We look after power tunnels and steel towers, and our crews still walk or climb every line with a camera. I want a robot that drives along the guide rail that's already there and carries the camera or thermal imager for them. It's our own field kit, so our own people must be able to repair it. Ten a year.

The rail is anodised aluminium, and we stock the bar: two round 20 mm beads, one above the other with centres 34 mm apart, on a 5 mm web. Its brackets sit on top, so stay below the top face, within 120 mm either side of the centre line and 200 mm below the underside, payload not counted. It runs at any slope up to vertical, with 450 mm radius bends both ways, and you get on at an open end. Payload is 1.5 kg, centred up to 50 mm under its mounting face, with M4 holes on a 40 mm square and a 5 V supply. I need 2 m a minute loaded, an hour per charge, and 147 N of pull on straight rail for a minute (our 15 kg test weight, the robot's own weight included). Our field standard is 11.1 V and 25 W of drive. One person lifts it on, so 3.5 kg at most without payload. If power or radio drops out, it stays put. Expect dust and drips but no rain, 5 to 30 °C. Add a practice rail with a bend, under 1.3 m long for the van, that it can't run off.

Aim for 2,500 euros apiece in parts and shop time, with very little money in tooling. We have welding, milling, turning and small printers in house. Nearby are foundries, sheet metal shops, rubber and plastics moulders, powder printing, a spring maker, tube benders and a board assembler.

---

**What the rail and the payload ask**

At the limits the robot weighs 3.5 kg and carries 1.5 kg, so a vertical rail takes 5 × 9.81 = 49 N. The test pull is three times that. The hanging payload also tips the robot on a vertical rail: 14.7 N × 0.21 m, plus about 16.5 N × 0.11 m for the front body, makes 4.9 N m. The grip must survive that in both bends.

**Design decisions**

1. **Hang on the lower bead.** The brackets own the rail's top. Two pairs of wheels with 45° cones ride on the lower bead's upper flanks, and a grooved wheel presses up from below. On a level rail the robot's weight pulls the cones harder on to the bead. Plain wheels pinching the web would need a clamp for all their grip and would carry no weight. The wheels end 23 mm below the rail's top.

2. **Two bodies, not one.** The pairs stand 216 mm apart, with the grooved wheel 48.5 mm behind the front pair. On a 433 mm bead radius a rigid body would leave that wheel 48.5 × 168 / (2 × 433) = 9.4 mm out of place. A hinge on the grooved wheel's axis removes the error. A 450 mm bend turns it about 15°; its stops allow 20° each way.

3. **One spring loads all five wheels.** An extension spring under the hinge pulls the bodies together. It is stretched 76 mm at 1.28 N/mm, which gives 97 N on a 102 mm lever, or 9.9 N m. That puts 9.9/0.0485 = 204 N on the front pair, 59 N on the rear pair and 263 N on the grooved wheel. With the cones' √2, the contact forces add up to about 635 N. An eye bolt moves 5 mm either way to trim it.

4. **One motor and three belts.** A motor per wheel means five gearboxes, and wires across the hinge for the rear pair. That loses on cost and repair. One 12 V, 25 W gearmotor gives 3 N m at 30 rpm. Every wheel rolls at 16 mm radius, so all ratios are 1:1 and six equal 18-tooth pulleys serve. Centres of 65, 55 and 170 mm suit stock 5 mm pitch belts of 220, 200 and 430 mm. The long belt starts on the hinge axis, so bending never changes its length.

5. **Mitre gears turn the wheel pairs.** Two module 1, 20-tooth gears back to back on each cross shaft drive the upright shafts in opposite senses, as a pair on either side of a bead must turn.

6. **The motor lies across, under the front shaft.** Set along the rail it would need another right-angle drive. Across, its 109 mm body passes through the near frame, and its lead loops back 108 mm from the centre line. The board fits beneath it.

7. **The brake sits on the hinge shaft.** Holding takes 49 N × 0.016 m = 0.78 N m; the spring-applied brake gives 1.3. On this shaft it still holds the grooved wheel if any belt breaks.

8. **The wheel bearings set the sleeve.** In a vertical concave bend each front wheel is pushed outward by (12.9 + 4.9)/0.0485/2, about 180 N, and upward by as much. With bearings 18 mm apart, the upper one takes 180 × (33.6 + 16)/18, about 500 N, of its 590 N static rating. Aluminium sleeves spread this over 21 mm of printed seat. A bridge with two M4 ties in front, and two struts with ties behind, hold the sides against the cones' spread. How far the PETG still gives and creeps under the spring's standing load has to be worked out.

9. **Printed sides.** One rear arm milled from solid needs a block of 231 × 68 × 61 mm, 2.6 kg of aluminium, for what is mostly 6 mm plate. Printed PETG needs no tooling, saves mass, and lets our workshop print spares. Steel screws carry the spreading load.

10. **All electrics stay on the front body.** No cable crosses the hinge. The 11.1 V, 2.6 Ah pack stands in its own pocket, 20 mm from the motor. No two plugs match in series and pin count, so leads can't be swapped. The board has a sloping roof, and the tub drains through eight 5 mm holes.

**Need against supply, axis by axis**

- Motor: 0.78 N m climbing, 147 × 0.016 = 2.35 N m at full pull, against 3 N m rated. The 0.65 N m left over has to cover the losses in belts, gears and rubber.
- Front wheel: its share of full pull by contact force is about 0.53 N m, which is 63 N at the middle of the gear's teeth.
- Hinge: passive. The spring gives 5.9 N m in a convex bend and 12.9 in a concave one, against 4.9 from weight.

**Making ten a year**

- PETG filament prints: two frames, two arms, tub, rear floor, three belt guards. The side plates lie flat, and bearing seats are reamed 0.04 mm under size. Threads are melted-in inserts.
- Turned 6061 aluminium: wheel hubs, discs, sleeves, 15 spacers, 7 end washers. The grooved wheel's hub is also broached.
- Turned, milled and ground 303 stainless: four upright and three cross shafts, 0.03 mm under size away from the bearings so that hubs slide on.
- Chloroprene pressed on to the hubs: four treads and one tyre, from two simple moulds.
- Laser-cut 5052 sheet, all flat: motor, payload and end plates, battery clip.
- Turned acetal: the tension roller, on a stainless axle.
- Powder-printed PA12: the board's cover.
- Practice rail: stock bar, bent, drilled and anodised. A magnet for each end of the travel trips a Hall switch, and rubber buffers stand behind it.
- Bought: gearmotor, brake, 16 ball bearings, 8 mitre gears, 6 pulleys, 3 belts, pack, switches, sockets and screws. The spring is coiled to order.

**Assembly and service**

1. Melt in the inserts, press in sleeves and bearings, and fit the upright shafts, gears and wheels.
2. Load the front and hinge shafts loosely and close the front frames over them. Tighten the ties, then the gears' set screws. Shims set the mesh.
3. Close the rear arms over the hinge shaft, rear shaft and floor.
4. Slide in the motor. Push on the pulleys in pairs with their belts. Slots in the motor's plate tension one belt and a roller the longest. Then screw a guard over each belt; its two posts stand inside the loop.
5. Plug in all leads with the tub 130 mm down, then screw on tub and payload plate. For service, take the robot off the rail with a jack screw holding the hinge, let it fold slowly, unhook the spring with a spring puller and reverse this step. Folding to the 20° stop slackens the spring by only 34 mm, so it still pulls (76 − 34) × 1.28 = 54 N.
6. Using the puller, hook in the spring with the hinge folded, open it with the jack screw, feed the robot on at the open end and take the screw out. On a slope, hold the robot as long as the screw is in: its wheels don't grip.

**Check against the brief**

- Rail's top face: met, 23 mm clear on the straight; tilting in a bend takes about 4 mm.
- Sides, 120 mm: met, 108 near and 80 far.
- Below the rail, 200 mm: met, 171 to the stud tips, in the bends too.
- 450 mm bends: met by geometry, 15° needed and 20° available. The rail clears the front bridge by only about 1.5 mm in a convex bend; to be tested under load.
- Payload: 5 V met, from a 1 A converter. Four M4 studs stand on the 40 mm square; they suit clear holes, not tapped ones, so the buyer must say which are meant. Missed as drawn on a vertical rail, nose down in a convex bend, where only (5.9 − 4.9)/0.0485 = 21 N stays on the front pair. The spring and its anchors must be reworked to pull harder here, yet stay within 12.9 N m in the concave bend for the bearings' sake.
- Stays put: missed as drawn, for want of a catch. Brake torque is met; grip to be tested. Vertical and nose down, the contact forces fall to about 390 N on the straight and 135 N in a convex bend, so 49 N needs a friction of 0.13 and 0.36. A slip or a broken spring would send 5 kg down the rail: a catch must grip the lower bead on overspeed, sensed along the rail because braked wheels stand still in a slip; to be worked out and drop-tested.
- 147 N pull: 2.35 N m against 3 rated, before losses. Friction needed is 147/635 = 0.23 on level rail and about 0.4 on a vertical one; to be tested, also wet. The test weight must pull in line with the bead: nose down, a pull about 50 mm below it tips the front wheels off, and grip fades well before that. A hook for it has still to be drawn. In a vertical convex bend expect slip first.
- 2 m/min: 30 rpm at 12 V gives 50 mm/s, or 3 m/min, and about 2.8 on 11.1 V; to be tested loaded.
- One hour: about 1.6 A with climbing, brake and payload gives 1.6 hours from 2.6 Ah; to be tested.
- 11.1 V, 25 W: met, with an 11.1 V pack and one motor rated 25 W.
- 3.5 kg: 2.8 to 3.4 kg by estimate as drawn, depending on how solid the prints are; open until the parts still missing are weighed.
- Dust, drips, 5 to 30 °C: to be tested.
- Practice rail: met, about 1.15 m, with stops: the motor's peak push, 4.5/0.016 = 281 N, bends an end plate to about 120 MPa, of 190 at yield. Only the rear wheels run into its bend; ask the buyer if that's practice enough.
- Getting on, and repair by our own people: open until the jack screw is drawn and tried.
- 2,500 euros: not costed, nor are the two rubber moulds; both must be added up before release. One motor, stock drive parts, printed sides and flat sheet serve it.

The short front belt has no adjuster, so its tension hangs on the printed frames. That stays open: work out what tolerance and creep it bears before teeth jump, or add a roller.

Weak spots I accept: the motor holds its rated torque only for 135 s, against the minute asked, and the controller cuts it off. Its tail and lead stick out on the near side.

Hands come close when feeding the robot on, and at the motor's rated torque a bare belt would draw a finger in with 3/0.0143 = 210 N. So printed guards, 1.2 mm thick, cover all three belts and their pulleys from outside and round the edge. They add about 0.1 kg with their screws.

Three I don't accept: the belt guards are open toward the frames. Below the far arm's edge a gap of up to 20 mm bares the long belt's lower run, just where fingertips curl round the arm, and round the front shaft 8 mm stays open. The arm must reach lower there, and the other two guards closer to the frames. The gears still run open and need guards too, shaped to leave the rail room to dip between the rear shelves. Off the rail, the spring snaps the hinge shut if it is let go, so both bodies must be held. A removable jack screw between arm and frame must hold it open there and let it fold slowly for service.

Not yet in the model that follows:

- Spring and catch: no sloping rail before they are proven.
- Closed backs for the belt guards, gear guards and jack screw: no release at all without them.
- Hook for the test weight, and a roller for the front belt if its tension needs one.
- Mass: all that stays on the robot must fit into the 0.1 kg left above 3.4 kg.

design.py (build123d, millimetres) builds the pieces and their assembly, and ends with product, the parts list, where each made piece names the folder of its shop programs. Its other words: bodies: what moves as one, the first standing still; joins: how the copies of a body hold; joints: a tree, each at 0 in the pose drawn; stops: copies that meet at the end of a range; couples: gears, screws, belts and cables; springs: their two ends; cables: drawn only; order: each copy with the way it comes from, and how far; show: about six seconds of the product at work; stands: false if it is held, hung or bolted down; mounted: what a wall, door or bench holds; carries: the load of its use; yearly: how many are made in a year; spec: the ratings, loads, sizes and flows of such a product; drives: what moves each axis; tools: tool points with their payload. Part 1 of 3:

FILE: design.py
"""Five-wheel rail-climbing inspection robot: two printed bodies on a sprung hinge, one gearmotor, a brake, three belts and four mitre pairs."""
from math import acos, atan2, cos, degrees, hypot, pi, radians, sin, sqrt, tan

from build123d import *


# ---- Layout. x runs across the rail (far side +), y along it (front +); (y, z) pairs are measured from the hinge axis.
HINGE_Z = 155  # the tips of the payload's studs are at z = 0
TRACK = 46  # between the two wheels of a pair
CROSS_Z = -26
BELT_PITCH, PULLEY_TEETH = 5, 18  # HTD 5M
FRONT_SPAN, REAR_SPAN = 55, 170  # belts 200-5M and 430-5M
MOTOR_SPAN, MOTOR_LEAN = 65, 3.5  # belt 220-5M
FRONT_Y, REAR_Y = sqrt(FRONT_SPAN**2 - CROSS_Z**2), -sqrt(REAR_SPAN**2 - CROSS_Z**2)
MOTOR_Y, MOTOR_Z = FRONT_Y - MOTOR_SPAN * sin(radians(MOTOR_LEAN)), CROSS_Z - MOTOR_SPAN * cos(radians(MOTOR_LEAN))
SWING = 20  # of the rear body, each way
BREAK, LEAD_IN = 0.3, 0.5  # broken edges; mouths of seats
M3, M4, M5, M6, M3_CLEAR, M4_CLEAR, M5_CLEAR = 3, 4, 5, 6, 3.4, 4.5, 5.5
PITCH, SINK_D = {M3: 0.5, M4: 0.7, M5: 0.8, M6: 1}, {M3: 6.8, M4: 9}

# ---- Rail: two beads on a web
BEAD_D, BEAD_PITCH, WEB = 20, 34, 5
FLANK = 36  # the grooves' flat flanks fall away from the wheels' cones
ROLL_R = 16  # the middle of each wheel's contact lies at this radius
RAIL_Z = ROLL_R + BEAD_D / 2  # middle of the lower bead
RAIL_FRONT, RAIL_STRAIGHT = 410, 890
RAIL_BEND_R, RAIL_BEND = 450, 32  # convex stretch at the rear end
RAIL_THREAD, RAIL_DRILL = 14, 17  # M5 in both ends of each bead, for an end plate or a splice
HANGERS, HANGER_THREAD, HANGER_DRILL = (30, 70), 11, 15  # M6 in the top, this far from each end, for the site's brackets

# ---- Ends of the travel: a magnet in the rail's underside stops the drive, and behind it two rubber buffers stop the frames
END_PLATE_T, END_PLATE_FOOT, END_PLATE_R = 4, 16, 5
BUFFER_D, BUFFER_L, BUFFER_STUD, BUFFER_X, BUFFER_DOWN = 15, 20, 6, 27, 33  # down from the middle of the web
MAGNET_D, MAGNET, MAGNET_PLAY, MAGNET_SUNK, MARK_EARLY = 5, 3, 0.1, 0.4, 15  # potted flush, this far before the buffers
SENSOR_Y, SENSOR_TOP, SENSOR_L, SENSOR_SHELF, SENSOR_SHELF_R = 75.5, 11, 20, 5, 8  # M8x1 Hall switch under the rail

# ---- Bearings, shafts, keys
SHAFT_D, SLIP = 8, 0.03  # shafts are h6 at the bearings, and this much under size wherever hubs slide on
FLAT, FLAT_L = 0.5, 8
B688_D, B688_W, B688_RING = 16, 5, 10.6  # 688 ball bearing
F698_D, F698_W, F698_RING, F698_FLANGE_D, F698_FLANGE = 19, 6, 11.5, 22, 1.5  # F698 flanged ball bearing
RING_GAP = 0.2
SEAT_PRESS, PRINT_PRESS = 0.015, 0.04  # seats are this much under their bearing or pin: in metal, and reamed in a print
KEY, KEY_L, KEY_SEAT, KEY_WAY = 2, 12, 1.2, 1  # DIN 6885 A 2x2x12
END_THREAD, END_DRILL, END_FLOAT = 8, 11, 0.1
SPACER_D, SPACER_BORE = 10.5, 8.1

# ---- Side frames
PLATE = 6
FRAME_X, ARM_X = 37, 44  # inner faces
FRAME_OUT, ARM_OUT = FRAME_X + PLATE, ARM_X + PLATE
SHELF_TOP, SHELF, SHELF_X = 14, 16, 11
SEAT, SEAT_RIB = 21, 30  # length of a bearing sleeve's seat, and width of the rib that gives it under the rear shelves
GUSSET, GUSSET_Z = 4, -22
FRONT_SHELF, REAR_SHELF = (29.5, 67.5), (-212, -138)
BRIDGE_TOP, TIE_Z, TIE_PITCH, TIE_L = 13, 9, 28.5, 80  # the bridge under the rail and its two tie screws
TIE_SUNK, TIE_MOUTH_D = 6, 6  # their inserts go in from the near frame's outer face
TIES = [(FRONT_Y + way * TIE_PITCH / 2, TIE_Z) for way in (-1, 1)]
# The rear shelves have a strut and a tie screw at each end, low enough for the rail to dip between the shelves in either bend
REAR_TIES, STRUT_D, REAR_TIE_L = [(-143.5, 4), (-206.5, -2)], 9, 70
NOSE_Y, NOSE_Z, FRAME_TAIL_Y, FRAME_TAIL_Z = 92, 3, -48, (18, -30, -45)
MOTOR_HOLE_D = 47
WINDOW_Y, WINDOW_Z, WINDOW_R = (2, 68), (-116, -59), 16
BOSS, BOSS_L = 8, 12  # pads for the tub's screws
ARM_R, ARM_HALF, ARM_BOTTOM, ARM_CORNER = 19, 44, -42, 14
STOP_W, STOP_H, STOP_R, STOP_ANGLE, STOP_HALF, STOP_PLAY = 14, 6, 37, 194, 4, 0.5  # curved lugs that stop the hinge, also when the spring snaps it shut off the rail
SEAT_D = F698_D - PRINT_PRESS
INSERT_M3, INSERT_M4, INSERT_LONG, INSERT_ROOM = (4, 5), (5, 6), (5, 8), 3  # hole and length; room behind
LEAD_NOTCH, CABLE_PLAY = (73, -114), 0.3  # the motor's lead comes in here
SADDLE, SADDLE_X, SADDLE_Y, SADDLE_Z, SADDLE_MOUTH = (5, 6, 7), FRAME_X - 2.5, (64, 28, -5), -44, 2  # hold the Hall switch's cable under the gears

# ---- Tub and rear floor
TUB_X, TUB_WALL, TUB_PLAY = 51, 4, 0.3
TUB_REAR, TUB_FRONT, TUB_BOTTOM = -41, 84, -140
TUB_KNEE, TUB_FOOT = -110, (-31, 71)  # the ends slope in from the knee to the foot
TUB_REAR_TOP, TUB_FRONT_TOP, TUB_SILL, TUB_RETURN = -52, -12, -118, -7
TUB_FLOOR, TUB_INSIDE = TUB_BOTTOM + TUB_WALL, (TUB_REAR + TUB_WALL, TUB_FRONT - TUB_WALL)
TUB_SLOPE = degrees(atan2(TUB_FOOT[0] - TUB_REAR, TUB_KNEE - TUB_BOTTOM))
TUB_CORNER, TUB_SEAM = 3, 0.6  # blend of the rear corners; seam in the sides, over the knee
DRAIN_D, DRAIN_X = 5, 33
SIDE_DRAINS = [(way * DRAIN_X, 10.5) for way in (-1, 1)]  # at the board's rear edge, and on through the payload's plate
DRAINS = SIDE_DRAINS + [(x, y) for x in (-DRAIN_X, 0, DRAIN_X) for y in (TUB_FOOT[0] + 3, TUB_FOOT[1] - 3)]  # at the foot of each slope
TUB_PAD, TUB_PAD_TOP = 4, -62  # the rear wall is thicker behind the spring's pin
TUB_SCREW_X, TUB_SCREW_Y, TUB_SCREW_Z = FRAME_OUT - BOSS / 2, (-19, 59), (-22, -66)
FLOOR_HALF, FLOOR_TOP, FLOOR_R = 39, -26, 8
FLOOR_WELL_R, FLOOR_PILOT = 13, 3  # under the gears
FLOOR_SCREWS = [(REAR_Y + way * 29, -33) for way in (-1, 1)]

# ---- Side wheels
WHEEL_D, WHEEL_TOP, WHEEL_BAND = 40, 47, 10
# The 45 degree cone underneath rides on the lower bead. It runs 7 past the contact, and on the other side is crowned away from the flank
WHEEL_CONE, WHEEL_CROWN = 9, 8
TREAD, CONE_TREAD = 3, 4  # on the band and on the cone, 90 Shore A
SLEEVE_TOP = 20
HUB_D, HUB_NOSE, HUB_SCREW_Z = 18, 0.5, 24.5
DISC_D, DISC, DISC_BOSS_D, DISC_BOSS, DISC_BORE_D, DISC_BORE = 39.5, 1.5, 16, 5, 11, 3.5
HUB_RECESS = DISC_BOSS + 0.5
HUB_H = WHEEL_TOP - DISC - SLEEVE_TOP
HUB_R = WHEEL_D / 2 - TREAD
CONE_R, CONE_Z = WHEEL_D / 2 - WHEEL_CONE, WHEEL_TOP - WHEEL_BAND - WHEEL_CONE - SLEEVE_TOP  # the tread's small end
HUB_CONE_Z = CONE_Z + CONE_TREAD * sqrt(2) - (CONE_R - HUB_D / 2)
HUB_KNEE_Z = HUB_CONE_Z + HUB_R - HUB_D / 2
SLEEVE_D, SLEEVE_PRESS, SLEEVE_FLANGE_D, SLEEVE_FLANGE, SLEEVE_BORE = 19, 0.08, 22, 1, 14
SLEEVE_SEAM, SLEEVE_SEAM_DOWN = (1, 0.3), 3  # width and depth of the ring under the hub
SLEEVE_FOOT = SHELF_TOP - SEAT - SLEEVE_FLANGE
SLEEVE_L = SLEEVE_TOP - SLEEVE_FOOT
BEARING_SPAN = 18  # the upper bearing takes 2.75 x the wheel's outward force, 500 N at most, of its static 590
LOWER_BEARING_Z = SLEEVE_TOP - BEARING_SPAN - B688_W
SKIRT, SKIRT_BORE = LOWER_BEARING_Z - SLEEVE_FOOT, 16.8  # the sleeve runs on round the gear's hub, for a longer seat
SEAT_FLOAT = 0.2  # the upper seat is this much deeper, so that the wheel's screw can't load one bearing against the other
UPRIGHT_TOP, UPRIGHT_THREAD, UPRIGHT_DRILL = 39, 10, 14
UPRIGHT_TURN = 207  # of the set screws about z; a tooth gap then faces the cross shaft's gear

# ---- Mitre gears, module 1, 20 teeth
GEAR_M, GEAR_TEETH, GEAR_FACE, GEAR_BACKLASH = 1, 20, 4.3, 0.12  # module and number of teeth
GEAR_MOUNT, GEAR_HUB_D, GEAR_BORE_L, GEAR_SCREW = 20, 16, 12, 4
GEAR_X, GEAR_Z = TRACK / 2 - GEAR_MOUNT, CROSS_Z + GEAR_MOUNT  # backs of the hubs
COLLAR = LOWER_BEARING_Z - GEAR_Z
SHIM, SHIM_RING = 0.5, (8.05, 14)  # behind each hub; thicker or thinner ones set the backlash

# ---- Grooved wheel
CENTRE_D, CENTRE_W, CENTRE_HUB_D = 56, 30, 53
CENTRE_BOSS_D, CENTRE_L = 14, 45  # the bosses centre the hub in the tyre's mould
GROOVE_R, TYRE = BEAD_D / 2 + 0.5, 2.5
GROOVE_AT = ROLL_R + GROOVE_R

BRAKE_D, BRAKE_W, BRAKE_SEAMS, BRAKE_PILOT, BRAKE_PCD, BRAKE_THREAD, BRAKE_EAR = 56, 15, (9, 11, 13), 2, 50, 8, 6
BRAKE_HUB_D, BRAKE_HUB_L = 18, 12.5
BRAKE_HOLES = [(BRAKE_PCD / 2 * sin(radians(a)), BRAKE_PCD / 2 * cos(radians(a))) for a in (60, 180, 300)]
BRAKE_KEY_X = (CENTRE_L + BRAKE_HUB_L) / 2

# ---- Pulleys and belts
PULLEY_D, PULLEY_FACE, TOOTH_R, TOOTH_DEPTH, TOOTH_TIP_R = 27.5, 16, 1.6, 2.2, 0.45  # HTD 5M form
FLANGE_D, FLANGE, FLARE_D, LIP_D, LIP, LIP_GROOVE_D = 33, 1, 29, 23, 0.5, 20
THIN_RING = (8.05, 11)  # a shim that bears on a bearing's inner ring only
TEETH_Z = LIP + FLANGE
PULLEY_L = PULLEY_FACE + 2 * TEETH_Z
BEARING_X = ARM_OUT + F698_FLANGE  # outer face of the arms' bearings
PULLEY_X = BEARING_X + SHIM
SHAFT_END, SHORT_END = PULLEY_X + PULLEY_L + END_FLOAT, BEARING_X + END_FLOAT
KEY_X = PULLEY_X + PULLEY_L / 2
WASHER_D, WASHER, WASHER_STEP = 14, 2, 0.5
BELT_W, BELT_BACK, BELT_TOOTH_R, BELT_TOOTH = 15, 1.7, 1.45, 2.05
BELT_X = PULLEY_X + TEETH_Z + (PULLEY_FACE - BELT_W) / 2
GEAR_TOE = GEAR_X + GEAR_BORE_L
FRONT_SEAT, HINGE_SEAT, REAR_SEAT = FRAME_OUT + F698_FLANGE - F698_W, FRAME_X - F698_FLANGE, BEARING_X - F698_W  # inner faces of the shafts' bearings
SPACERS = {
    "hinge": REAR_SEAT - HINGE_SEAT - F698_W,
    "gear": 2 * (GEAR_X - SHIM),
    "bearing": BEARING_SPAN - B688_W,
    "pulley": PULLEY_X - FRONT_SEAT - F698_W,
    # Each gear of a cross shaft takes its place from the bearing in its own frame
    "front": FRONT_SEAT - GEAR_TOE,
    "rear": REAR_SEAT - GEAR_TOE,
}

# ---- Tension roller under the long belt; drawn at the slack end of its slot, which takes up 1.8 mm of belt
ROLLER_D, ROLLER_L, ROLLER_PLAY, ROLLER_ALONG, ROLLER_SLOT = 16, 16, 0.3, 107, 12
AXLE_D, AXLE_FOOT_D, AXLE_RUN = 7, 12, 0.08
AXLE_FOOT = PULLEY_X + TEETH_Z - ARM_OUT
ROLLER_OFF = PULLEY_D / 2 + BELT_BACK + ROLLER_D / 2
ROLLER_AT = ((REAR_Y * ROLLER_ALONG - CROSS_Z * ROLLER_OFF) / REAR_SPAN, (CROSS_Z * ROLLER_ALONG + REAR_Y * ROLLER_OFF) / REAR_SPAN)
TAB_R = 9

# ---- Belt guards: each stands on two posts inside its belt's loop, with a screw through each post
GUARD_FOOT, GUARD_TOP = 51, 77.5  # from the middle of the rail
GUARD_WALL, GUARD_R, GUARD_ROLLER_R, GUARD_POST_D = 1.2, 21, 12, 8
GUARD_POSTS = {"motor": [(41, -6.5), (41, 6.5)], "front": [(29, -6.5), (29, 6.5)], "rear": [(65, -3.5), (135, -3.5)]}  # along the belt, and off its middle line

# ---- Gearmotor, its plate and the payload's
MOTOR_D, MOTOR_L, MOTOR_SEAMS = 45, 109, (8, 42, 47, 66, 74)
MOTOR_PILOT_D, MOTOR_PILOT, MOTOR_PCD, MOTOR_THREAD, MOTOR_COLLAR_D = 26, 2, 35, 9, 11
MOTOR_LEAD_D, MOTOR_SLEEVE_L, MOTOR_LEAD_AT = 4, 27, (-3, -15)  # the lead leaves the tail in a stiff sleeve
MOTOR_ROUND, SEAM, NOTCH_R, NOTCH_L, NOTCHES = 2, 0.7, 2.5, 4, 8
CAN_SEAM_AT, TAIL_NOTCH_AT, CAN_SLOT_AT, CAN_SLOT = 70, 205, 35, (2, 5)  # degrees from the top toward the rear; the slot's depth and width
TAIL_RING_R, TAIL_BOSS_R, TAIL_BOSS, TAIL_CUP_R, TAIL_STUB_R = 16, 10, 3, 5, 2.5
SHEET, SHEET_R = 3, 5
MOTOR_PLATE_R, MOTOR_SLOT = 25, 4
MOTOR_PLATE_SCREWS = [(20, -50), (73, -50), (73, -80)]
MOTOR_PLATE_EAR = 6
PAYLOAD_X, PAYLOAD_Y, PAYLOAD_HOLES, PAYLOAD_WINDOW_D = 44, (-25, 65), 40, 24
PAYLOAD_T, STUD_L, AERIAL_NOTCH = 4, 15, (26, 14)  # no metal under the radio's aerial
PAYLOAD_MID = sum(PAYLOAD_Y) / 2
PAYLOAD_CENTRE = 50  # the rated 1.5 kg may have its centre this far under the plate
UNDER_HOLES = [(way * TUB_SCREW_X, y) for way in (-1, 1) for y in TUB_SCREW_Y]

# ---- Attitude spring: 1.28 N/mm, 97 N and 9.9 N m as drawn; 5.9 N m in a convex and 12.9 in a concave bend of 450.
# Nose down on a vertical rail, weight and payload work against it with 4.9 N m, which leaves 20 N on the front pair in the convex bend.
SPRING_D, SPRING_WIRE, SPRING_COILS = 30, 2.5, 15
SPRING_HOOK = SPRING_D / 2  # half loops
SPRING_FREE = (SPRING_COILS + 1) * SPRING_WIRE + 2 * SPRING_HOOK
ANCHOR, ANCHOR_D, ANCHOR_L, ANCHOR_HOLE_D, ANCHOR_GAP, ANCHOR_LUG = (TUB_REAR - 3, -93), 5, 30, 18, 19, 5.5
HOOK_NOTCH = (4.5, 4.5, 19)  # over the pin, for the hook in a concave bend
EYE, EYE_D, EYE_BORE, EYE_W, EYE_L, EYE_NECK = (-180, -47), 12, 5, 6, 30, 7  # DIN 444 LB M5x30, under the rear floor
TAKE_UP, EYE_NUT, EYE_WALL, EYE_BOSS_R = 5, 2.7, 5, 7  # drawn at mid-travel: two nuts move the eye by this much either way, for 0.6 N m more or less
EYE_SEAT = EYE_NECK + TAKE_UP + EYE_NUT  # from the eye to the wall
TROUGH_R, TROUGH_AHEAD, TROUGH_BEHIND, NUT_ROOM_R = SPRING_D / 2 + 2, 50, 2, 11  # room in the floor for the spring and a spanner
TROUGH_FLARE = 4  # toward the front, for the spring's swing in a convex bend
SPRING_WAY = (Vector(0, *EYE) - Vector(0, *ANCHOR)).normalized()
SPRING_FROM = Vector(0, *ANCHOR) - SPRING_WAY * (ANCHOR_D + SPRING_WIRE) / 2  # one hook lies behind the pin
SPRING_TO = Vector(0, *EYE) - SPRING_WAY * (EYE_BORE - SPRING_WIRE) / 2  # and the other in the eye
SPRING_L = (SPRING_TO - SPRING_FROM).length
EYE_PLACE = Plane((0, *EYE), x_dir=SPRING_WAY.cross(Vector(1, 0, 0)), z_dir=SPRING_WAY).location  # z along the shank

# ---- Electrics
SWITCH_X, SWITCH_DOWN, SWITCH_BEZEL, SWITCH_BODY, SWITCH_DEPTH, SWITCH_TABS, SWITCH_TAB_L = -9, 6, (27, 9), (24, 7), 11, 7, 6
SWITCH_PANEL, SWITCH_BARB, SWITCH_BARB_L, SWITCH_ROOM = 2, 0.6, 5, 6  # the wall is thinned for the barbs
# The battery stands in a pocket at the rear, 20 from the motor and screened from it by the pocket's wall
BATTERY, BATTERY_R, BATTERY_Y, BATTERY_PLAY, POCKET_WALL, POCKET_H = (68, 19, 56), 4, -7.5, 0.5, 2, 46
FOAM, FOAM_SQUEEZE, FOAM_WELL = (40, 10, 3), 1, 1  # under the battery
BATTERY_Z = TUB_FLOOR - FOAM_WELL + FOAM[2] - FOAM_SQUEEZE
CLIP_T, CLIP_R, CLIP_EAR, CLIP_REACH, CLIP_SCREW_X, CLIP_WEB = 1.5, 3, 4.5, 17, 28, 3
CLIP_Y, CLIP_Z = BATTERY_Y - BATTERY[1] / 2 - BATTERY_PLAY - CLIP_EAR - 0.5, BATTERY_Z + BATTERY[2]
CLIP_SCREWS = [(way * CLIP_SCREW_X, 0) for way in (-1, 1)]
BOARD, BOARD_T, BOARD_R, BOARD_Y, BOARD_Z, BOARD_LEDGE = (68, 58), 1.6, 2, 35, -130, 1.5
BOARD_HOLES, BOARD_HOLE_D, POST_D = [(x, y) for x in (-29.5, 29.5) for y in (-13, 24)], 3.2, 9
JST = {  # pins, pitch, housing (wide, deep, high), its middle off the pin row, height with the plug in
    "VH": (2, 3.96, (7.9, 8.5, 9.4), -0.55, 16.5), "VH3": (3, 3.96, (11.8, 8.5, 9.4), -0.55, 16.5), "NV": (2, 5, (10, 8.5, 9.4), -0.55, 16.5),
    "XH": (2, 2.5, (7.4, 5.75, 7), -0.5, 9.8), "XH3": (3, 2.5, (9.9, 5.75, 7), -0.5, 9.8), "XA": (2, 2.5, (7.5, 6.4, 7.6), 0, 9.7),
    "PH": (4, 2, (9.9, 4.5, 6), -0.55, 8), "PH3": (3, 2, (7.9, 4.5, 6), -0.55, 8), "PH2": (2, 2, (5.9, 4.5, 6), -0.55, 8)}
JST_AMPS = {"VH": 10, "NV": 10, "XH": 3, "XA": 3, "PH": 2}
SOCKET_WALL, SOCKET_FLOOR, SOCKET_KEY, PLUG_GRIP, POWER_HOLE_D = 0.7, 2, 1, 0.06, 1.7
JACK_X, JACK_Z = 19, -60  # in the front wall, clear of the payload: its socket near, the charging socket far
JACK_D, JACK_THREAD, JACK_L, JACK_HEAD_D, JACK_HEAD, JACK_NUT = 8, 8, 13, 10, 2, (13, 4)  # M8x1 panel sockets
REAR_ROW, FRONT_ROW = -22.5, 24.8
SOCKETS = {  # series and the middle of the pin row; no two are alike, so that each lead fits only its own
    "encoder": ("PH", (-27.5, REAR_ROW)), "motor": ("VH", (-17, REAR_ROW)), "battery": ("VH3", (-5.5, REAR_ROW)),
    "switch": ("NV", (6.5, REAR_ROW)), "brake": ("PH2", (16, REAR_ROW)), "mark": ("PH3", (25, REAR_ROW)),
    "payload": ("XA", (-JACK_X, FRONT_ROW)), "charger": ("XH3", (20, FRONT_ROW)), "thermistor": ("XH", (-JACK_X, 18)),
}
# A roof over the board sheds drips and dust to the front, where the tub drains; it is open at the edges for air. Heights are over the board
COVER_X, COVER_Y, COVER_UNDER, COVER_WALL = 34.5, (-18, 31), (8.5, 5.5), 1.2
COVER_LEG_D, COVER_LEG, COVER_COLLAR, COVER_PLAY = 7, 10, 9.2, 0.8
DOME_X, DOME_Y, DOME_UNDER = (-7, 19), (-14.5, -2.5), 11.5  # over the bulk capacitor and the 5 V converter
PROBE, PROBE_X, PROBE_AT = (6, 12, 3), -13, 240  # thermistor on the motor's can: wide, long, thick; degrees from the top toward the rear
POWER_WIRE, THIN_WIRE, SIGNAL_WIRE, SENSOR_CABLE = 1.7, 1.2, 0.9, 2.5  # AWG 20, 24 and 28; three cores of AWG 28

UP = (Align.CENTER, Align.CENTER, Align.MIN)
DOWN = (Align.CENTER, Align.CENTER, Align.MAX)


def rims(shape, *diameters):
    """The circular edges of these diameters."""
    return [e for e in shape.edges().filter_by(GeomType.CIRCLE) if any(abs(2 * e.radius - d) < 1e-3 for d in diameters)]


def at_height(edges, *heights):
    return [e for e in edges if any(abs(e.center().Z - z) < 1e-3 for z in heights)]


def corners(sketch, *points):
    return [v for v in sketch.vertices() if any(hypot(v.X - x, v.Y - y) < 1e-3 for x, y in points)]


def outline(points):
    with BuildSketch() as sketch:
        with BuildLine():
            Polyline(*points, close=True)
        make_face()
    return sketch.sketch


def half_section(points):
    """An (r, z) outline, ready to be revolved about z."""
    return Plane.XZ * outline(points)


def across(x, y, z, way):
    """A place on a shaft that lies across the rail: z points to that side, x up."""
    return Plane((x, y, z), x_dir=(0, 0, 1), z_dir=(way, 0, 0)).location


def facing(point, direction):
    return Plane(point, z_dir=direction).location


# ================================================================ rail
def rail_section():
    """(up, across), about the middle of the web."""
    with BuildSketch() as section:
        Rectangle(BEAD_PITCH, WEB)
        with GridLocations(BEAD_PITCH, 0, 2, 1):
            Circle(BEAD_D / 2)
        r, flank = BEAD_D / 2, radians(FLANK)
        add(Pos(-BEAD_PITCH / 2, 0) * outline([(r * cos(flank), -r * sin(flank)), (r / cos(flank), 0), (r * cos(flank), r * sin(flank))]))
        mirror(about=Plane.YZ)
    return section.sketch


RAIL_PLACE = Pos(0, RAIL_FRONT, RAIL_Z + BEAD_PITCH / 2)


def in_the_bend(angle):
    return Pos(0, -RAIL_STRAIGHT, -RAIL_BEND_R) * Rot(angle, 0, 0) * Pos(0, 0, RAIL_BEND_R)


RAIL_ENDS = [Rot(0, 0, 180) * Rot(90, 0, 0), in_the_bend(RAIL_BEND) * Rot(90, 0, 0)]  # front and rear: z points out of the end face, y up
BUFFERS = [end * Pos(way * BUFFER_X, -BUFFER_DOWN) * Rot(180, 0, 0) for end in RAIL_ENDS for way in (-1, 1)]


def pitch_at(travel):
    """In the bend the spring holds the rear wheels down on the lower bead."""
    radius, arm = RAIL_BEND_R - BEAD_PITCH / 2, hypot(REAR_Y, RAIL_Z)
    to_y, to_z = RAIL_FRONT - RAIL_STRAIGHT - travel, RAIL_Z - radius  # from the hinge to the bend's centre
    apart = hypot(to_y, to_z)
    if to_y <= REAR_Y:
        return 0
    return degrees(atan2(to_z, to_y) % (2 * pi) - acos((arm**2 + apart**2 - radius**2) / (2 * arm * apart)) - atan2(RAIL_Z, REAR_Y))


def rear_limit():
    """The travel at which the arms' backs meet the rear buffers."""
    travel, rim = RAIL_FRONT - RAIL_STRAIGHT, RAIL_PLACE * BUFFERS[-1] * Pos(0, BUFFER_D / 2, BUFFER_L)
    for _ in range(8):
        travel += (Rot(-pitch_at(travel), 0, 0) * Pos(0, -travel, 0) * rim).position.Y - REAR_SHELF[0]
    return round(travel, 1)


TRAVEL = (rear_limit(), RAIL_FRONT - BUFFER_L - FRONT_SHELF[1])
OFF_THE_RAIL = RAIL_FRONT + 240
RAIL_TOP = (BEAD_PITCH + BEAD_D) / 2
END_HOLES = [end * Pos(0, way * BEAD_PITCH / 2) for end in RAIL_ENDS for way in (-1, 1)]
HANGER_HOLES = [place * Pos(0, 0, RAIL_TOP) for far in HANGERS for place in (Pos(0, -far, 0), in_the_bend(RAIL_BEND - degrees(far / RAIL_BEND_R)))]
MARKS = [facing((0, round(limit + way * MARK_EARLY + SENSOR_Y) - RAIL_FRONT, -RAIL_TOP), (0, 0, -1)) for limit, way in zip(TRAVEL, (1, -1))]


def make_rail():
    with BuildPart() as rail:
        extrude(Plane((0, 0, 0), x_dir=(0, 0, 1), z_dir=(0, -1, 0)) * rail_section(), RAIL_STRAIGHT)
        end = Plane((0, -RAIL_STRAIGHT, 0), x_dir=(0, 0, 1), z_dir=(0, -1, 0)) * rail_section()
        revolve(end, Axis((0, -RAIL_STRAIGHT, -RAIL_BEND_R), (1, 0, 0)), RAIL_BEND)
        for holes, d, thread, drilled in ((END_HOLES, M5, RAIL_THREAD, RAIL_DRILL), (HANGER_HOLES, M6, HANGER_THREAD, HANGER_DRILL)):
            with Locations(holes):
                Hole(d / 2, thread)
                Hole((d - PITCH[d]) / 2, drilled)
        with Locations(MARKS):
            Hole((MAGNET_D + MAGNET_PLAY) / 2, MAGNET + MAGNET_SUNK)
    return rail.part


def make_end_plate():
    """About the middle of the rail's web; z = 0 lies on the rail's end."""
    foot_top = END_PLATE_FOOT / 2 - BUFFER_DOWN
    with BuildPart() as plate:
        with BuildSketch() as flat:
            with Locations((0, BEAD_PITCH / 2)):
                Circle(BEAD_D / 2)
                Rectangle(BEAD_D, BEAD_PITCH / 2 + BUFFER_DOWN, align=(Align.CENTER, Align.MAX))
            with Locations((0, -BUFFER_DOWN)):
                SlotCenterToCenter(2 * BUFFER_X, END_PLATE_FOOT)
            fillet(corners(flat, (-BEAD_D / 2, foot_top), (BEAD_D / 2, foot_top)), END_PLATE_R)
            with GridLocations(0, BEAD_PITCH, 1, 2):
                Circle(M5_CLEAR / 2, mode=Mode.SUBTRACT)
            with Locations((-BUFFER_X, -BUFFER_DOWN), (BUFFER_X, -BUFFER_DOWN)):
                Circle(M4 / 2, mode=Mode.SUBTRACT)
        extrude(amount=END_PLATE_T)
    return plate.part


# ================================================================ printed skeleton
def shelf(y0, y1, wheel_y, plate_x, thickness):
    """The bracket that carries a side wheel: a shelf on two gussets, reamed all round for the bearing sleeve."""
    under = SHELF_TOP - thickness
    with BuildPart() as bracket:
        with BuildSketch(Plane.XY.offset(under)):
            with Locations((SHELF_X, y0)):
                Rectangle(plate_x - SHELF_X, y1 - y0, align=Align.MIN)
        extrude(amount=thickness)
        with Locations((SHELF_X, wheel_y, SHELF_TOP)):
            Box(plate_x - SHELF_X, SEAT_RIB, SEAT, align=(Align.MIN, Align.CENTER, Align.MAX))
        for y in (y0 + GUSSET, y1):
            extrude(Plane.XZ.offset(-y) * outline([(SHELF_X, under), (plate_x, GUSSET_Z), (plate_x, under)]), GUSSET, dir=(0, -1, 0))
        with Locations((TRACK / 2, wheel_y, SHELF_TOP)):
            Hole(SLEEVE_D / 2, SEAT)
        chamfer(rims(bracket, SLEEVE_D), BREAK)
    return bracket.part


def stop_shape(half_angle, width):
    path = CenterArc((0, 0), STOP_R, STOP_ANGLE - half_angle, 2 * half_angle)
    with BuildSketch() as slot:
        SlotArc(path, width)
    return slot.sketch


def front_frame(motor_side):
    """The far frame, or the near one before it is mirrored."""
    rear, front = TUB_INSIDE[0] + LEAD_IN, TUB_INSIDE[1]
    nose_under = TUB_FRONT_TOP + LEAD_IN
    tail = [(FRAME_TAIL_Y, FRAME_TAIL_Z[0]), (FRAME_TAIL_Y, FRAME_TAIL_Z[1]), (rear, FRAME_TAIL_Z[2])]
    stop_slot = stop_shape(STOP_HALF + SWING - degrees(STOP_PLAY / STOP_R), STOP_W + 2 * STOP_PLAY)
    with BuildPart() as frame:
        with BuildSketch(Plane.YZ.offset(FRAME_X)) as side:
            add(outline([(rear, TUB_KNEE + TUB_WALL), (TUB_FOOT[0] + TUB_WALL, TUB_FLOOR), (TUB_FOOT[1] - TUB_WALL, TUB_FLOOR), (front, TUB_KNEE + TUB_WALL),
                         (front, nose_under), (NOSE_Y, nose_under), (NOSE_Y, NOSE_Z), (FRONT_SHELF[1], NOSE_Z),
                         (FRONT_SHELF[1], SHELF_TOP), (FRONT_SHELF[0], SHELF_TOP), *tail]))
            fillet(corners(side, *tail), PLATE)
            with Locations((0, 0), (FRONT_Y, CROSS_Z)):
                Circle(SEAT_D / 2, mode=Mode.SUBTRACT)
            # The ends of this slot stop the hinge
            add(stop_slot, mode=Mode.SUBTRACT)
            if motor_side:
                with Locations((WINDOW_Y[0], WINDOW_Z[0])):
                    RectangleRounded(WINDOW_Y[1] - WINDOW_Y[0], WINDOW_Z[1] - WINDOW_Z[0], WINDOW_R, align=Align.MIN, mode=Mode.SUBTRACT)
                with Locations(MOTOR_PLATE_SCREWS + GUARD_HOLES["motor"]):
                    Circle(INSERT_M4[0] / 2, mode=Mode.SUBTRACT)
                with Locations(BRAKE_HOLES):
                    Circle(BRAKE_EAR)
            else:
                with Locations((MOTOR_Y, MOTOR_Z)):
                    Circle(MOTOR_HOLE_D / 2, mode=Mode.SUBTRACT)
                with Locations(GUARD_HOLES["front"]):
                    Circle(INSERT_M4[0] / 2, mode=Mode.SUBTRACT)
                # The motor's lead is laid into this notch, and the tub's wall closes it
                SlotCenterPoint((front, LEAD_NOTCH[1]), LEAD_NOTCH, MOTOR_LEAD_D + 2 * CABLE_PLAY, mode=Mode.SUBTRACT)
        extrude(amount=PLATE)
        chamfer(rims(frame, SEAT_D), LEAD_IN)
        add(shelf(*FRONT_SHELF, FRONT_Y, FRAME_X, SEAT))
        # The cones push each wheel outward with 110 N, and up to 180 on a vertical rail; the bridge keeps the shelves square and the gears in mesh
        if motor_side:
            with Locations((0, FRONT_SHELF[0], SHELF_TOP - SEAT)):
                Box(2 * SHELF_X, FRONT_SHELF[1] - FRONT_SHELF[0], BRIDGE_TOP - SHELF_TOP + SEAT, align=(Align.CENTER, Align.MIN, Align.MIN))
            with Locations(*[across(FRAME_OUT, y, z, 1) for y, z in TIES]):
                Hole(M4_CLEAR / 2, FRAME_OUT + SHELF_X)
            with Locations(*[across(FRAME_OUT, y, z, 1) for y, z in BRAKE_HOLES]):
                CounterSinkHole(M3_CLEAR / 2, SINK_D[M3] / 2, PLATE, 90)
            # Shelf for the Hall switch, and saddles for its cable
            root, tip = FRONT_SHELF[1], SENSOR_Y + SENSOR_SHELF_R
            with BuildSketch(Plane.XY.offset(SHELF_TOP - SHELF)):
                add(outline([(-SENSOR_SHELF_R, root), (JACK_D / 2 + tip - root, root), (JACK_D / 2, tip), (-SENSOR_SHELF_R, tip)]))
                with Locations((0, SENSOR_Y)):
                    Circle((JACK_D + TUB_PLAY) / 2, mode=Mode.SUBTRACT)
            extrude(amount=SENSOR_SHELF)
            with Locations(*[(SADDLE_X, y, SADDLE_Z) for y in SADDLE_Y]):
                Box(*SADDLE)
                Cylinder((SENSOR_CABLE + CABLE_PLAY) / 2, SADDLE[1], rotation=(90, 0, 0), mode=Mode.SUBTRACT)
                Box(SADDLE[0], SADDLE[1], SADDLE_MOUTH, align=(Align.MAX, Align.CENTER, Align.CENTER), mode=Mode.SUBTRACT)
        else:
            # The tie screws run on past the bearing sleeve, and press the printed layers beside it together
            with Locations(*[across(FRAME_OUT, y, z, 1) for y, z in TIES]):
                Hole(M4_CLEAR / 2, FRAME_OUT - SHELF_X)
                CounterBoreHole(INSERT_LONG[0] / 2, TIE_MOUTH_D / 2, TIE_SUNK, TIE_SUNK + INSERT_LONG[1] + INSERT_ROOM)
        # Pads with inserts for the tub: two below and two in front
        with Locations(*[(TUB_SCREW_X, y, TUB_FLOOR) for y in TUB_SCREW_Y]):
            Box(BOSS, BOSS_L, BOSS_L, align=UP)
            Cylinder(INSERT_M3[0] / 2, INSERT_M3[1] + INSERT_ROOM, align=UP, mode=Mode.SUBTRACT)
        with Locations(*[Plane.XZ.offset(-front) * Pos(TUB_SCREW_X, z) for z in TUB_SCREW_Z]):
            Box(BOSS, BOSS_L, BOSS_L - 2, align=UP)
            Cylinder(INSERT_M3[0] / 2, INSERT_M3[1] + INSERT_ROOM, align=UP, mode=Mode.SUBTRACT)
    return frame.part


def make_far_frame():
    return front_frame(motor_side=True)


def make_near_frame():
    with BuildPart() as frame:
        add(front_frame(motor_side=False))
        mirror(about=Plane.YZ, mode=Mode.REPLACE)
    return frame.part


def rear_arm(belt_side):
    """The far arm, or the near one before it is mirrored."""
    rear, step, lug = REAR_Y - ARM_HALF, REAR_Y + ARM_HALF, stop_shape(STOP_HALF, STOP_W)
    with BuildPart() as arm:
        with BuildSketch(Plane.YZ.offset(ARM_X)) as side:
            add(outline([(0, -ARM_R), (0, ARM_R), (REAR_SHELF[1], SHELF_TOP), (rear, SHELF_TOP), (rear, ARM_BOTTOM), (step, ARM_BOTTOM), (step, -ARM_R)]))
            fillet(corners(side, (rear, ARM_BOTTOM)), ARM_CORNER)
            fillet(corners(side, (step, ARM_BOTTOM), (step, -ARM_R)), GUSSET)
            Circle(ARM_R)
            if belt_side:  # slotted tab for the tension roller
                with Locations((ROLLER_AT[0], ROLLER_AT[1] - TAB_R)):
                    RectangleRounded(2 * TAB_R, -ROLLER_AT[1], TAB_R - 1, align=(Align.CENTER, Align.MIN))
                with Locations((ROLLER_AT[0], ROLLER_AT[1] + ROLLER_SLOT / 2)):
                    SlotCenterToCenter(ROLLER_SLOT, M4_CLEAR, rotation=90, mode=Mode.SUBTRACT)
                with Locations(GUARD_HOLES["rear"]):
                    Circle(INSERT_M4[0] / 2, mode=Mode.SUBTRACT)
            with Locations((0, 0), (REAR_Y, CROSS_Z)):
                Circle(SEAT_D / 2, mode=Mode.SUBTRACT)
        extrude(amount=PLATE)
        extrude(Plane.YZ.offset(ARM_X) * lug, STOP_H, dir=(-1, 0, 0))
        with BuildSketch(Plane.YZ.offset(ARM_X)):  # pilot for the rear floor
            with Locations((REAR_Y, CROSS_Z)):
                Circle(FLOOR_WELL_R - TUB_PLAY / 2)
                Circle(SEAT_D / 2, mode=Mode.SUBTRACT)
        extrude(amount=-FLOOR_PILOT)
        chamfer([e for e in rims(arm, SEAT_D, 2 * FLOOR_WELL_R - TUB_PLAY) if abs(e.center().X - ARM_X) > 1], LEAD_IN)
        with Locations(*[across(ARM_OUT, y, z, 1) for y, z in FLOOR_SCREWS]):
            CounterSinkHole(M4_CLEAR / 2, SINK_D[M4] / 2, PLATE, 90)
        add(shelf(*REAR_SHELF, REAR_Y, ARM_X, SHELF))
        # The cones push each wheel outward with 33 N, and up to 41 in a concave bend; struts and ties keep the shelves square and the gears in mesh
        with Locations(*[across(ARM_OUT, y, z, 1) for y, z in REAR_TIES]):
            Cylinder(STRUT_D / 2, ARM_OUT + SHELF_X if belt_side else ARM_OUT - SHELF_X, align=DOWN)
            if belt_side:
                Hole(M4_CLEAR / 2, ARM_OUT + SHELF_X)
        if not belt_side:
            with Locations(*[across(SHELF_X, y, z, -1) for y, z in REAR_TIES]):
                Hole(INSERT_LONG[0] / 2, INSERT_LONG[1] + INSERT_ROOM)
    return arm.part


def make_far_arm():
    return rear_arm(belt_side=True)


def make_near_arm():
    with BuildPart() as arm:
        add(rear_arm(belt_side=False))
        mirror(about=Plane.YZ, mode=Mode.REPLACE)
    return arm.part


def make_rear_floor():
    with BuildPart() as floor:
        with BuildSketch(Plane.YZ) as section:
            with Locations((REAR_Y, FLOOR_TOP)):
                Rectangle(2 * FLOOR_HALF, FLOOR_TOP - ARM_BOTTOM, align=(Align.CENTER, Align.MAX))
                Circle(FLOOR_WELL_R, mode=Mode.SUBTRACT)
            fillet(corners(section, (REAR_Y - FLOOR_HALF, ARM_BOTTOM)), FLOOR_R)
        extrude(amount=ARM_X, both=True)
        with Locations(*[across(way * ARM_X, y, z, way) for y, z in FLOOR_SCREWS for way in (-1, 1)]):
            Hole(INSERT_LONG[0] / 2, INSERT_LONG[1] + INSERT_ROOM)
        # From below: a trough for the spring's end, and behind it the wall that the eye bolt is clamped to
        with Locations(EYE_PLACE * Pos(0, 0, TROUGH_BEHIND)):
            Cone(TROUGH_R + TROUGH_FLARE, TROUGH_R, TROUGH_BEHIND + TROUGH_AHEAD, align=DOWN, mode=Mode.SUBTRACT)
        with Locations(EYE_PLACE * Pos(0, 0, EYE_SEAT)):
            Cylinder(NUT_ROOM_R, EYE_SEAT, align=DOWN, mode=Mode.SUBTRACT)
            Cylinder(EYE_BOSS_R, EYE_WALL, align=UP)
            Cylinder(M5_CLEAR / 2, EYE_WALL, align=UP, mode=Mode.SUBTRACT)
            with Locations((0, 0, EYE_WALL)):
                Cylinder(EYE_BOSS_R - LEAD_IN, EYE_L - EYE_SEAT, align=UP, mode=Mode.SUBTRACT)
    return floor.part


SWITCH_PLACE = Pos(SWITCH_X, TUB_REAR, TUB_KNEE) * Rot(90 + TUB_SLOPE, 0, 0) * Pos(0, -SWITCH_DOWN)


def make_tub():
    rear, front = TUB_INSIDE
    inner_foot, inner_knee = (TUB_FOOT[0] + TUB_WALL - 1, TUB_FOOT[1] - TUB_WALL + 1), TUB_KNEE + 1

    def on_slope(z):
        return inner_foot[1] + (front - inner_foot[1]) * (z - TUB_FLOOR) / (inner_knee - TUB_FLOOR), z

    with BuildPart() as tub:
        with BuildSketch(Plane.YZ):
            add(outline([(TUB_REAR, TUB_REAR_TOP), (TUB_REAR, TUB_KNEE), (TUB_FOOT[0], TUB_BOTTOM), (TUB_FOOT[1], TUB_BOTTOM), (TUB_FRONT, TUB_KNEE), (TUB_FRONT, TUB_FRONT_TOP),
                         (front, TUB_FRONT_TOP), (front, inner_knee), on_slope(TUB_SILL), (TUB_RETURN, TUB_SILL), (TUB_RETURN, TUB_REAR_TOP)]))
        extrude(amount=TUB_X, both=True)
        fillet([e for e in tub.edges().filter_by(Axis.Z) if abs(e.center().Y - TUB_REAR) < 1e-3], TUB_CORNER)
        with BuildSketch(Plane.YZ):
            add(outline([(rear, 0), (rear, inner_knee), (inner_foot[0], TUB_FLOOR), (inner_foot[1], TUB_FLOOR), (front, inner_knee), (front, 0)]))
        extrude(amount=FRAME_OUT + TUB_PLAY, both=True, mode=Mode.SUBTRACT)
        with Locations(*[(way * TUB_X, TUB_RETURN, TUB_KNEE + TUB_SEAM + LEAD_IN) for way in (-1, 1)]):
            Box(TUB_SEAM * sqrt(2), 2 * (TUB_RETURN - TUB_REAR), TUB_SEAM * sqrt(2), rotation=(0, 45, 0), mode=Mode.SUBTRACT)
        inside, pad = FRAME_X - LEAD_IN, rear + TUB_PAD
        extrude(Plane.YZ * outline([(rear, inner_knee + 1), (pad, inner_knee + 1 + TUB_PAD), (pad, TUB_PAD_TOP), (rear, TUB_PAD_TOP + TUB_PAD)]), inside, both=True)
        # The spring's pin lies in two lugs across a round opening
        (y, z), foot = ANCHOR, ANCHOR_D / 2 + ANCHOR_LUG + TUB_REAR - ANCHOR[0]
        lug, lug_w = outline([(TUB_REAR, z - foot), (TUB_REAR, z + foot), (y - ANCHOR_LUG, z + ANCHOR_D / 2), (y - ANCHOR_LUG, z - ANCHOR_D / 2)]), (ANCHOR_L - ANCHOR_GAP) / 2
        for way in (-1, 1):
            extrude(Plane.YZ.offset(way * ANCHOR_GAP / 2) * lug, lug_w, dir=(way, 0, 0))
        with Locations(facing((0, TUB_REAR, z), (0, 1, 0))):
            Cylinder(ANCHOR_HOLE_D / 2, 4 * ANCHOR_LUG, mode=Mode.SUBTRACT)
        with Locations((0, TUB_REAR, z)):
            Box(*HOOK_NOTCH, align=(Align.CENTER, Align.MIN, Align.MIN), mode=Mode.SUBTRACT)
        with Locations(across(0, y, z, 1)):
            Cylinder((ANCHOR_D - PRINT_PRESS) / 2, ANCHOR_L, mode=Mode.SUBTRACT)
        with Locations(SWITCH_PLACE):
            Box(*SWITCH_BODY, 3 * TUB_WALL, mode=Mode.SUBTRACT)
            with Locations((0, 0, -SWITCH_PANEL)):
                Box(SWITCH_BODY[0] + SWITCH_ROOM, SWITCH_BODY[1], TUB_WALL, align=DOWN, mode=Mode.SUBTRACT)
        # Posts and a ledge for the board, the battery's pocket, and two posts for its clip that brace the rear wall
        with Locations(*[(x, BOARD_Y + y, BOARD_Z) for x, y in BOARD_HOLES]):
            Cylinder(POST_D / 2, BOARD_Z - TUB_FLOOR, align=DOWN)
            Hole(INSERT_M3[0] / 2, INSERT_M3[1] + INSERT_ROOM)
        long, deep = BATTERY[0] + 2 * BATTERY_PLAY, BATTERY[1] + 2 * BATTERY_PLAY
        with BuildSketch(Plane.XY.offset(TUB_FLOOR)):
            with Locations((0, BATTERY_Y)):
                Rectangle(2 * CLIP_SCREW_X, deep + 2 * POCKET_WALL)
                Rectangle(long + 2 * POCKET_WALL, deep / 2 + POCKET_WALL, align=(Align.CENTER, Align.MIN))
                Rectangle(long, deep, mode=Mode.SUBTRACT)
        extrude(amount=POCKET_H)
        with Locations((0, BATTERY_Y + deep / 2, TUB_FLOOR)):
            Box(long, BOARD_Y - BOARD[1] / 2 + BOARD_LEDGE - BATTERY_Y - deep / 2, BOARD_Z - TUB_FLOOR, align=(Align.CENTER, Align.MIN, Align.MIN))
        web = outline([(inner_foot[0] - 1, TUB_FLOOR), (CLIP_Y, TUB_FLOOR), (CLIP_Y, CLIP_Z), (rear - 1, CLIP_Z), (rear - 1, inner_knee)])
        for x, _ in CLIP_SCREWS:
            extrude(Plane.YZ.offset(x) * web, CLIP_WEB / 2, both=True)
            with Locations((x, CLIP_Y, CLIP_Z)):
                Cylinder(POST_D / 2, CLIP_Z - TUB_FLOOR, align=DOWN)
                Hole(INSERT_M3[0] / 2, INSERT_M3[1] + INSERT_ROOM)
        with Locations((0, BATTERY_Y, TUB_FLOOR)):
            Box(FOAM[0] + 2 * BATTERY_PLAY, FOAM[1] + 2 * BATTERY_PLAY, FOAM_WELL, align=DOWN, mode=Mode.SUBTRACT)
        with Locations(*[(x, y, TUB_BOTTOM) for x, y in DRAINS]):
            Cylinder(DRAIN_D / 2, 3 * TUB_WALL, align=UP, mode=Mode.SUBTRACT)
        # Screw holes, and openings for the two panel sockets
        with Locations(*[(way * TUB_SCREW_X, y, TUB_FLOOR) for way in (-1, 1) for y in TUB_SCREW_Y]):
            Hole(M3_CLEAR / 2, TUB_WALL)
        with Locations(*[facing((way * TUB_SCREW_X, TUB_FRONT, z), (0, 1, 0)) for way in (-1, 1) for z in TUB_SCREW_Z]):
            Hole(M3_CLEAR / 2, TUB_WALL)
        with Locations(*[facing((way * JACK_X, TUB_FRONT, JACK_Z), (0, 1, 0)) for way in (-1, 1)]):
            Hole(JACK_D / 2 + TUB_PLAY / 2, TUB_WALL)
    return tub.part


# ================================================================ side wheels
def make_wheel_hub():
    """z = 0 bears on the upper bearing."""
    with BuildPart() as hub:
        revolve(half_section([(0, 0), (SPACER_D / 2, 0), (SPACER_D / 2, HUB_NOSE), (HUB_D / 2, HUB_NOSE), (HUB_D / 2, HUB_CONE_Z),
                              (HUB_R, HUB_KNEE_Z), (HUB_R, HUB_H), (0, HUB_H)]), Axis.Z)
        with Locations((0, 0, HUB_H)):
            CounterBoreHole(SHAFT_D / 2, DISC_BOSS_D / 2, HUB_RECESS)
        chamfer(at_height(rims(hub, SHAFT_D, DISC_BOSS_D, HUB_D), 0, HUB_NOSE, HUB_H), BREAK)
        with Locations(across(0, 0, HUB_SCREW_Z - SLEEVE_TOP, 1)):
            Cylinder(M4 / 2, HUB_D, align=UP, mode=Mode.SUBTRACT)
    return hub.part


def make_tread():
    """In the hub's coordinates."""
    knee = (WHEEL_D / 2, CONE_Z + WHEEL_CONE)
    with BuildPart() as tread:
        with BuildSketch(Plane.XZ) as section:
            add(outline([(HUB_D / 2, CONE_Z), (CONE_R, CONE_Z), knee, (WHEEL_D / 2, HUB_H), (HUB_R, HUB_H), (HUB_R, HUB_KNEE_Z), (HUB_D / 2, HUB_CONE_Z)]))
            fillet(corners(section, knee), WHEEL_CROWN)
        revolve(axis=Axis.Z)
    return tread.part


def make_top_disc():
    """z = 0 lies on the hub."""
    with BuildPart() as disc:
        Cylinder(DISC_D / 2, DISC, align=UP)
        Cylinder((DISC_BOSS_D - 2 * SLIP) / 2, DISC_BOSS, align=DOWN)
        with Locations((0, 0, DISC)):
            CounterBoreHole(M4_CLEAR / 2, DISC_BORE_D / 2, DISC_BORE)
        chamfer(at_height(rims(disc, DISC_D, DISC_BORE_D, DISC_BOSS_D - 2 * SLIP), DISC, -DISC_BOSS), BREAK)
    return disc.part


UPRIGHT_L, UPRIGHT_SEAT = UPRIGHT_TOP - GEAR_Z, SLEEVE_TOP - GEAR_Z
UPRIGHT_FLATS = [(-GEAR_SCREW - 1, FLAT_L - 2), (HUB_SCREW_Z - GEAR_Z, FLAT_L - 2)]  # middle and length

def make_upright_shaft():
    """z = 0 is the back of the gear, one shim under the collar."""
    with BuildPart() as shaft:
        Cylinder((SHAFT_D - SLIP) / 2, GEAR_BORE_L, align=DOWN)
        Cylinder((SHAFT_D - SLIP) / 2, UPRIGHT_L, align=UP)
        with Locations((0, 0, SHIM)):
            Cylinder(SHAFT_D / 2, UPRIGHT_SEAT - SHIM, align=UP)
            Cylinder(SPACER_D / 2, COLLAR - SHIM, align=UP)
        chamfer(at_height(rims(shaft, SHAFT_D - SLIP), -GEAR_BORE_L, UPRIGHT_L), LEAD_IN)
        with Locations((0, 0, UPRIGHT_L)):
            Hole(M4 / 2, UPRIGHT_THREAD)
            Hole((M4 - PITCH[M4]) / 2, UPRIGHT_DRILL)
        for z, length in UPRIGHT_FLATS:
            with Locations((SHAFT_D / 2, 0, z)):
                Box(2 * FLAT, SHAFT_D, length, mode=Mode.SUBTRACT)
    return shaft.part


def make_bearing_sleeve():
    """z = 0 is the flange's underside."""
    with BuildPart() as sleeve:
        Cylinder((SLEEVE_D + SLEEVE_PRESS) / 2, SLEEVE_L, align=UP)
        Cylinder(SLEEVE_FLANGE_D / 2, SLEEVE_FLANGE, align=UP)
        for face, depth in ((Pos(0, 0, SLEEVE_L), B688_W + SEAT_FLOAT), (Rot(180, 0, 0), SKIRT + B688_W)):
            with Locations(face):
                CounterBoreHole(SLEEVE_BORE / 2, (B688_D - SEAT_PRESS) / 2, depth)
        # The skirt's bore ends in the lower seat's lead-in
        revolve(half_section([(0, 0), (SKIRT_BORE / 2, 0), (SKIRT_BORE / 2, SKIRT), (B688_D / 2 - LEAD_IN, SKIRT + SKIRT_BORE / 2 - B688_D / 2 + LEAD_IN), (0, SKIRT)]), Axis.Z, mode=Mode.SUBTRACT)
        chamfer(at_height(rims(sleeve, B688_D - SEAT_PRESS, SLEEVE_D + SLEEVE_PRESS, SKIRT_BORE), 0, SLEEVE_L), BREAK)
        with BuildSketch(Plane.XZ):
            with Locations(((SLEEVE_D + SLEEVE_PRESS) / 2, SLEEVE_L - SLEEVE_SEAM_DOWN)):
                Rectangle(2 * SLEEVE_SEAM[1], SLEEVE_SEAM[0], align=(Align.CENTER, Align.MAX))
        revolve(axis=Axis.Z, mode=Mode.SUBTRACT)
    return sleeve.part


def spacer(length):
    with BuildPart() as ring:
        Cylinder(SPACER_D / 2, length, align=UP)
        Hole(SPACER_BORE / 2)
        chamfer(rims(ring, SPACER_BORE), BREAK)
    return ring.part


def make_hinge_spacer():
    return spacer(SPACERS["hinge"])


def make_gear_spacer():
    return spacer(SPACERS["gear"])


def make_bearing_spacer():
    return spacer(SPACERS["bearing"])


def make_pulley_spacer():
    return spacer(SPACERS["pulley"])


def make_front_spacer():
    return spacer(SPACERS["front"])


def make_rear_spacer():
    return spacer(SPACERS["rear"])


# ================================================================ shafts across the rail
GEAR_FLAT_L = 2 * (GEAR_X + GEAR_SCREW) + FLAT_L
LONG_SHAFTS = {  # near end, bearing seats, keyseats, flat for the gears
    "hinge": (-SHAFT_END, [(-BEARING_X, -HINGE_SEAT), (HINGE_SEAT, BEARING_X)], (-KEY_X, 0, BRAKE_KEY_X, KEY_X), False),
    "front": (-SHAFT_END, [(-FRONT_SEAT - F698_W, -FRONT_SEAT), (FRONT_SEAT, FRONT_SEAT + F698_W)], (-KEY_X, KEY_X), True),
    "rear": (-SHORT_END, [(-SHORT_END, -REAR_SEAT), (REAR_SEAT, BEARING_X)], (KEY_X,), True),
}


def keyseats(places):
    with BuildSketch(Plane.YZ.offset(SHAFT_D / 2 - KEY_SEAT)) as seats:
        with Locations(*[(0, z) for z in places]):
            SlotOverall(KEY_L, KEY, rotation=90)
    return seats.sketch


def long_shaft(near_end, seats, keys, flat):
    """z = 0 is under the rail; keyseats and flat face +x."""
    with BuildPart() as shaft:
        with Locations((0, 0, near_end)):
            Cylinder((SHAFT_D - SLIP) / 2, SHAFT_END - near_end, align=UP)
        for start, end in seats:
            with Locations((0, 0, start)):
                Cylinder(SHAFT_D / 2, end - start, align=UP)
        chamfer(at_height(rims(shaft, SHAFT_D, SHAFT_D - SLIP), near_end, SHAFT_END), LEAD_IN)
        with Locations(Pos(0, 0, SHAFT_END), Pos(0, 0, near_end) * Rot(180, 0, 0)):
            Hole(M3 / 2, END_THREAD)
            Hole((M3 - PITCH[M3]) / 2, END_DRILL)
        extrude(keyseats(keys), KEY, mode=Mode.SUBTRACT)
        if flat:
            with Locations((SHAFT_D / 2, 0, 0)):
                Box(2 * FLAT, SHAFT_D, GEAR_FLAT_L, mode=Mode.SUBTRACT)
    return shaft.part


def make_hinge_shaft():
    return long_shaft(*LONG_SHAFTS["hinge"])


def make_front_shaft():
    return long_shaft(*LONG_SHAFTS["front"])


def make_rear_shaft():
    return long_shaft(*LONG_SHAFTS["rear"])


def make_end_washer():
    with BuildPart() as washer:
        Cylinder(SPACER_D / 2, WASHER_STEP, align=UP)
        with Locations((0, 0, WASHER_STEP)):
            Cylinder(WASHER_D / 2, WASHER - WASHER_STEP, align=UP)
        Hole(M3_CLEAR / 2)
        chamfer(at_height(rims(washer, WASHER_D), WASHER), BREAK)
    return washer.part


# ================================================================ grooved wheel
def keyway():
    with BuildSketch() as way:
        Rectangle(SHAFT_D / 2 + KEY_WAY, KEY, align=(Align.MIN, Align.CENTER))
    return way.sketch


def spool(diameter, groove_r):
    """Half section of a wheel with a round groove."""
    with BuildSketch(Plane.XZ) as section:
        Rectangle(diameter / 2, CENTRE_W, align=(Align.MIN, Align.CENTER))
        with Locations((GROOVE_AT, 0)):
            Circle(groove_r, mode=Mode.SUBTRACT)
            Rectangle(groove_r, 2 * groove_r, align=(Align.MIN, Align.CENTER), mode=Mode.SUBTRACT)
    return section.sketch


def make_centre_hub():
    with BuildPart() as hub:
        revolve(spool(CENTRE_HUB_D, GROOVE_R + TYRE), Axis.Z)
        Cylinder(CENTRE_BOSS_D / 2, CENTRE_L)
        Hole(SHAFT_D / 2)
        chamfer(at_height(rims(hub, SHAFT_D, CENTRE_BOSS_D), -CENTRE_L / 2, CENTRE_L / 2), BREAK)
        extrude(keyway(), CENTRE_W, both=True, mode=Mode.SUBTRACT)
    return hub.part


def make_centre_tyre():
    with BuildPart() as tyre:
        revolve(spool(CENTRE_D, GROOVE_R), Axis.Z)
        revolve(spool(CENTRE_HUB_D, GROOVE_R + TYRE), Axis.Z, mode=Mode.SUBTRACT)
    return tyre.part


# ================================================================ pulleys and belts
def pulley_teeth():
    groove_at = PULLEY_D / 2 - TOOTH_DEPTH + TOOTH_R
    with BuildSketch() as teeth:
        Circle(PULLEY_D / 2)
        with PolarLocations(groove_at, PULLEY_TEETH):
            Circle(TOOTH_R, mode=Mode.SUBTRACT)
        fillet([v for v in teeth.vertices() if hypot(v.X, v.Y) > groove_at + TOOTH_TIP_R], TOOTH_TIP_R)
    return teeth.sketch


def make_pulley():
    """A stock pulley, its two flared flanges staked on."""
    with BuildPart() as pulley:
        Cylinder(LIP_D / 2, PULLEY_L, align=UP)
        extrude(Plane.XY.offset(TEETH_Z) * pulley_teeth(), PULLEY_FACE)
        for face, way in ((0, 1), (PULLEY_L, -1)):
            flange = [(0, LIP), (FLARE_D / 2, LIP), (FLANGE_D / 2, 0), (FLANGE_D / 2, FLANGE), (FLARE_D / 2, TEETH_Z), (0, TEETH_Z)]
            groove = [(LIP_GROOVE_D / 2 - LIP, 0), (LIP_GROOVE_D / 2 + LIP, 0), (LIP_GROOVE_D / 2, LIP)]
            for section, mode in ((flange, Mode.ADD), (groove, Mode.SUBTRACT)):
                revolve(half_section([(r, face + way * z) for r, z in section]), Axis.Z, mode=mode)
        Hole(SHAFT_D / 2)
        chamfer(rims(pulley, SHAFT_D), BREAK)
        extrude(keyway(), PULLEY_L, mode=Mode.SUBTRACT)
    return pulley.part
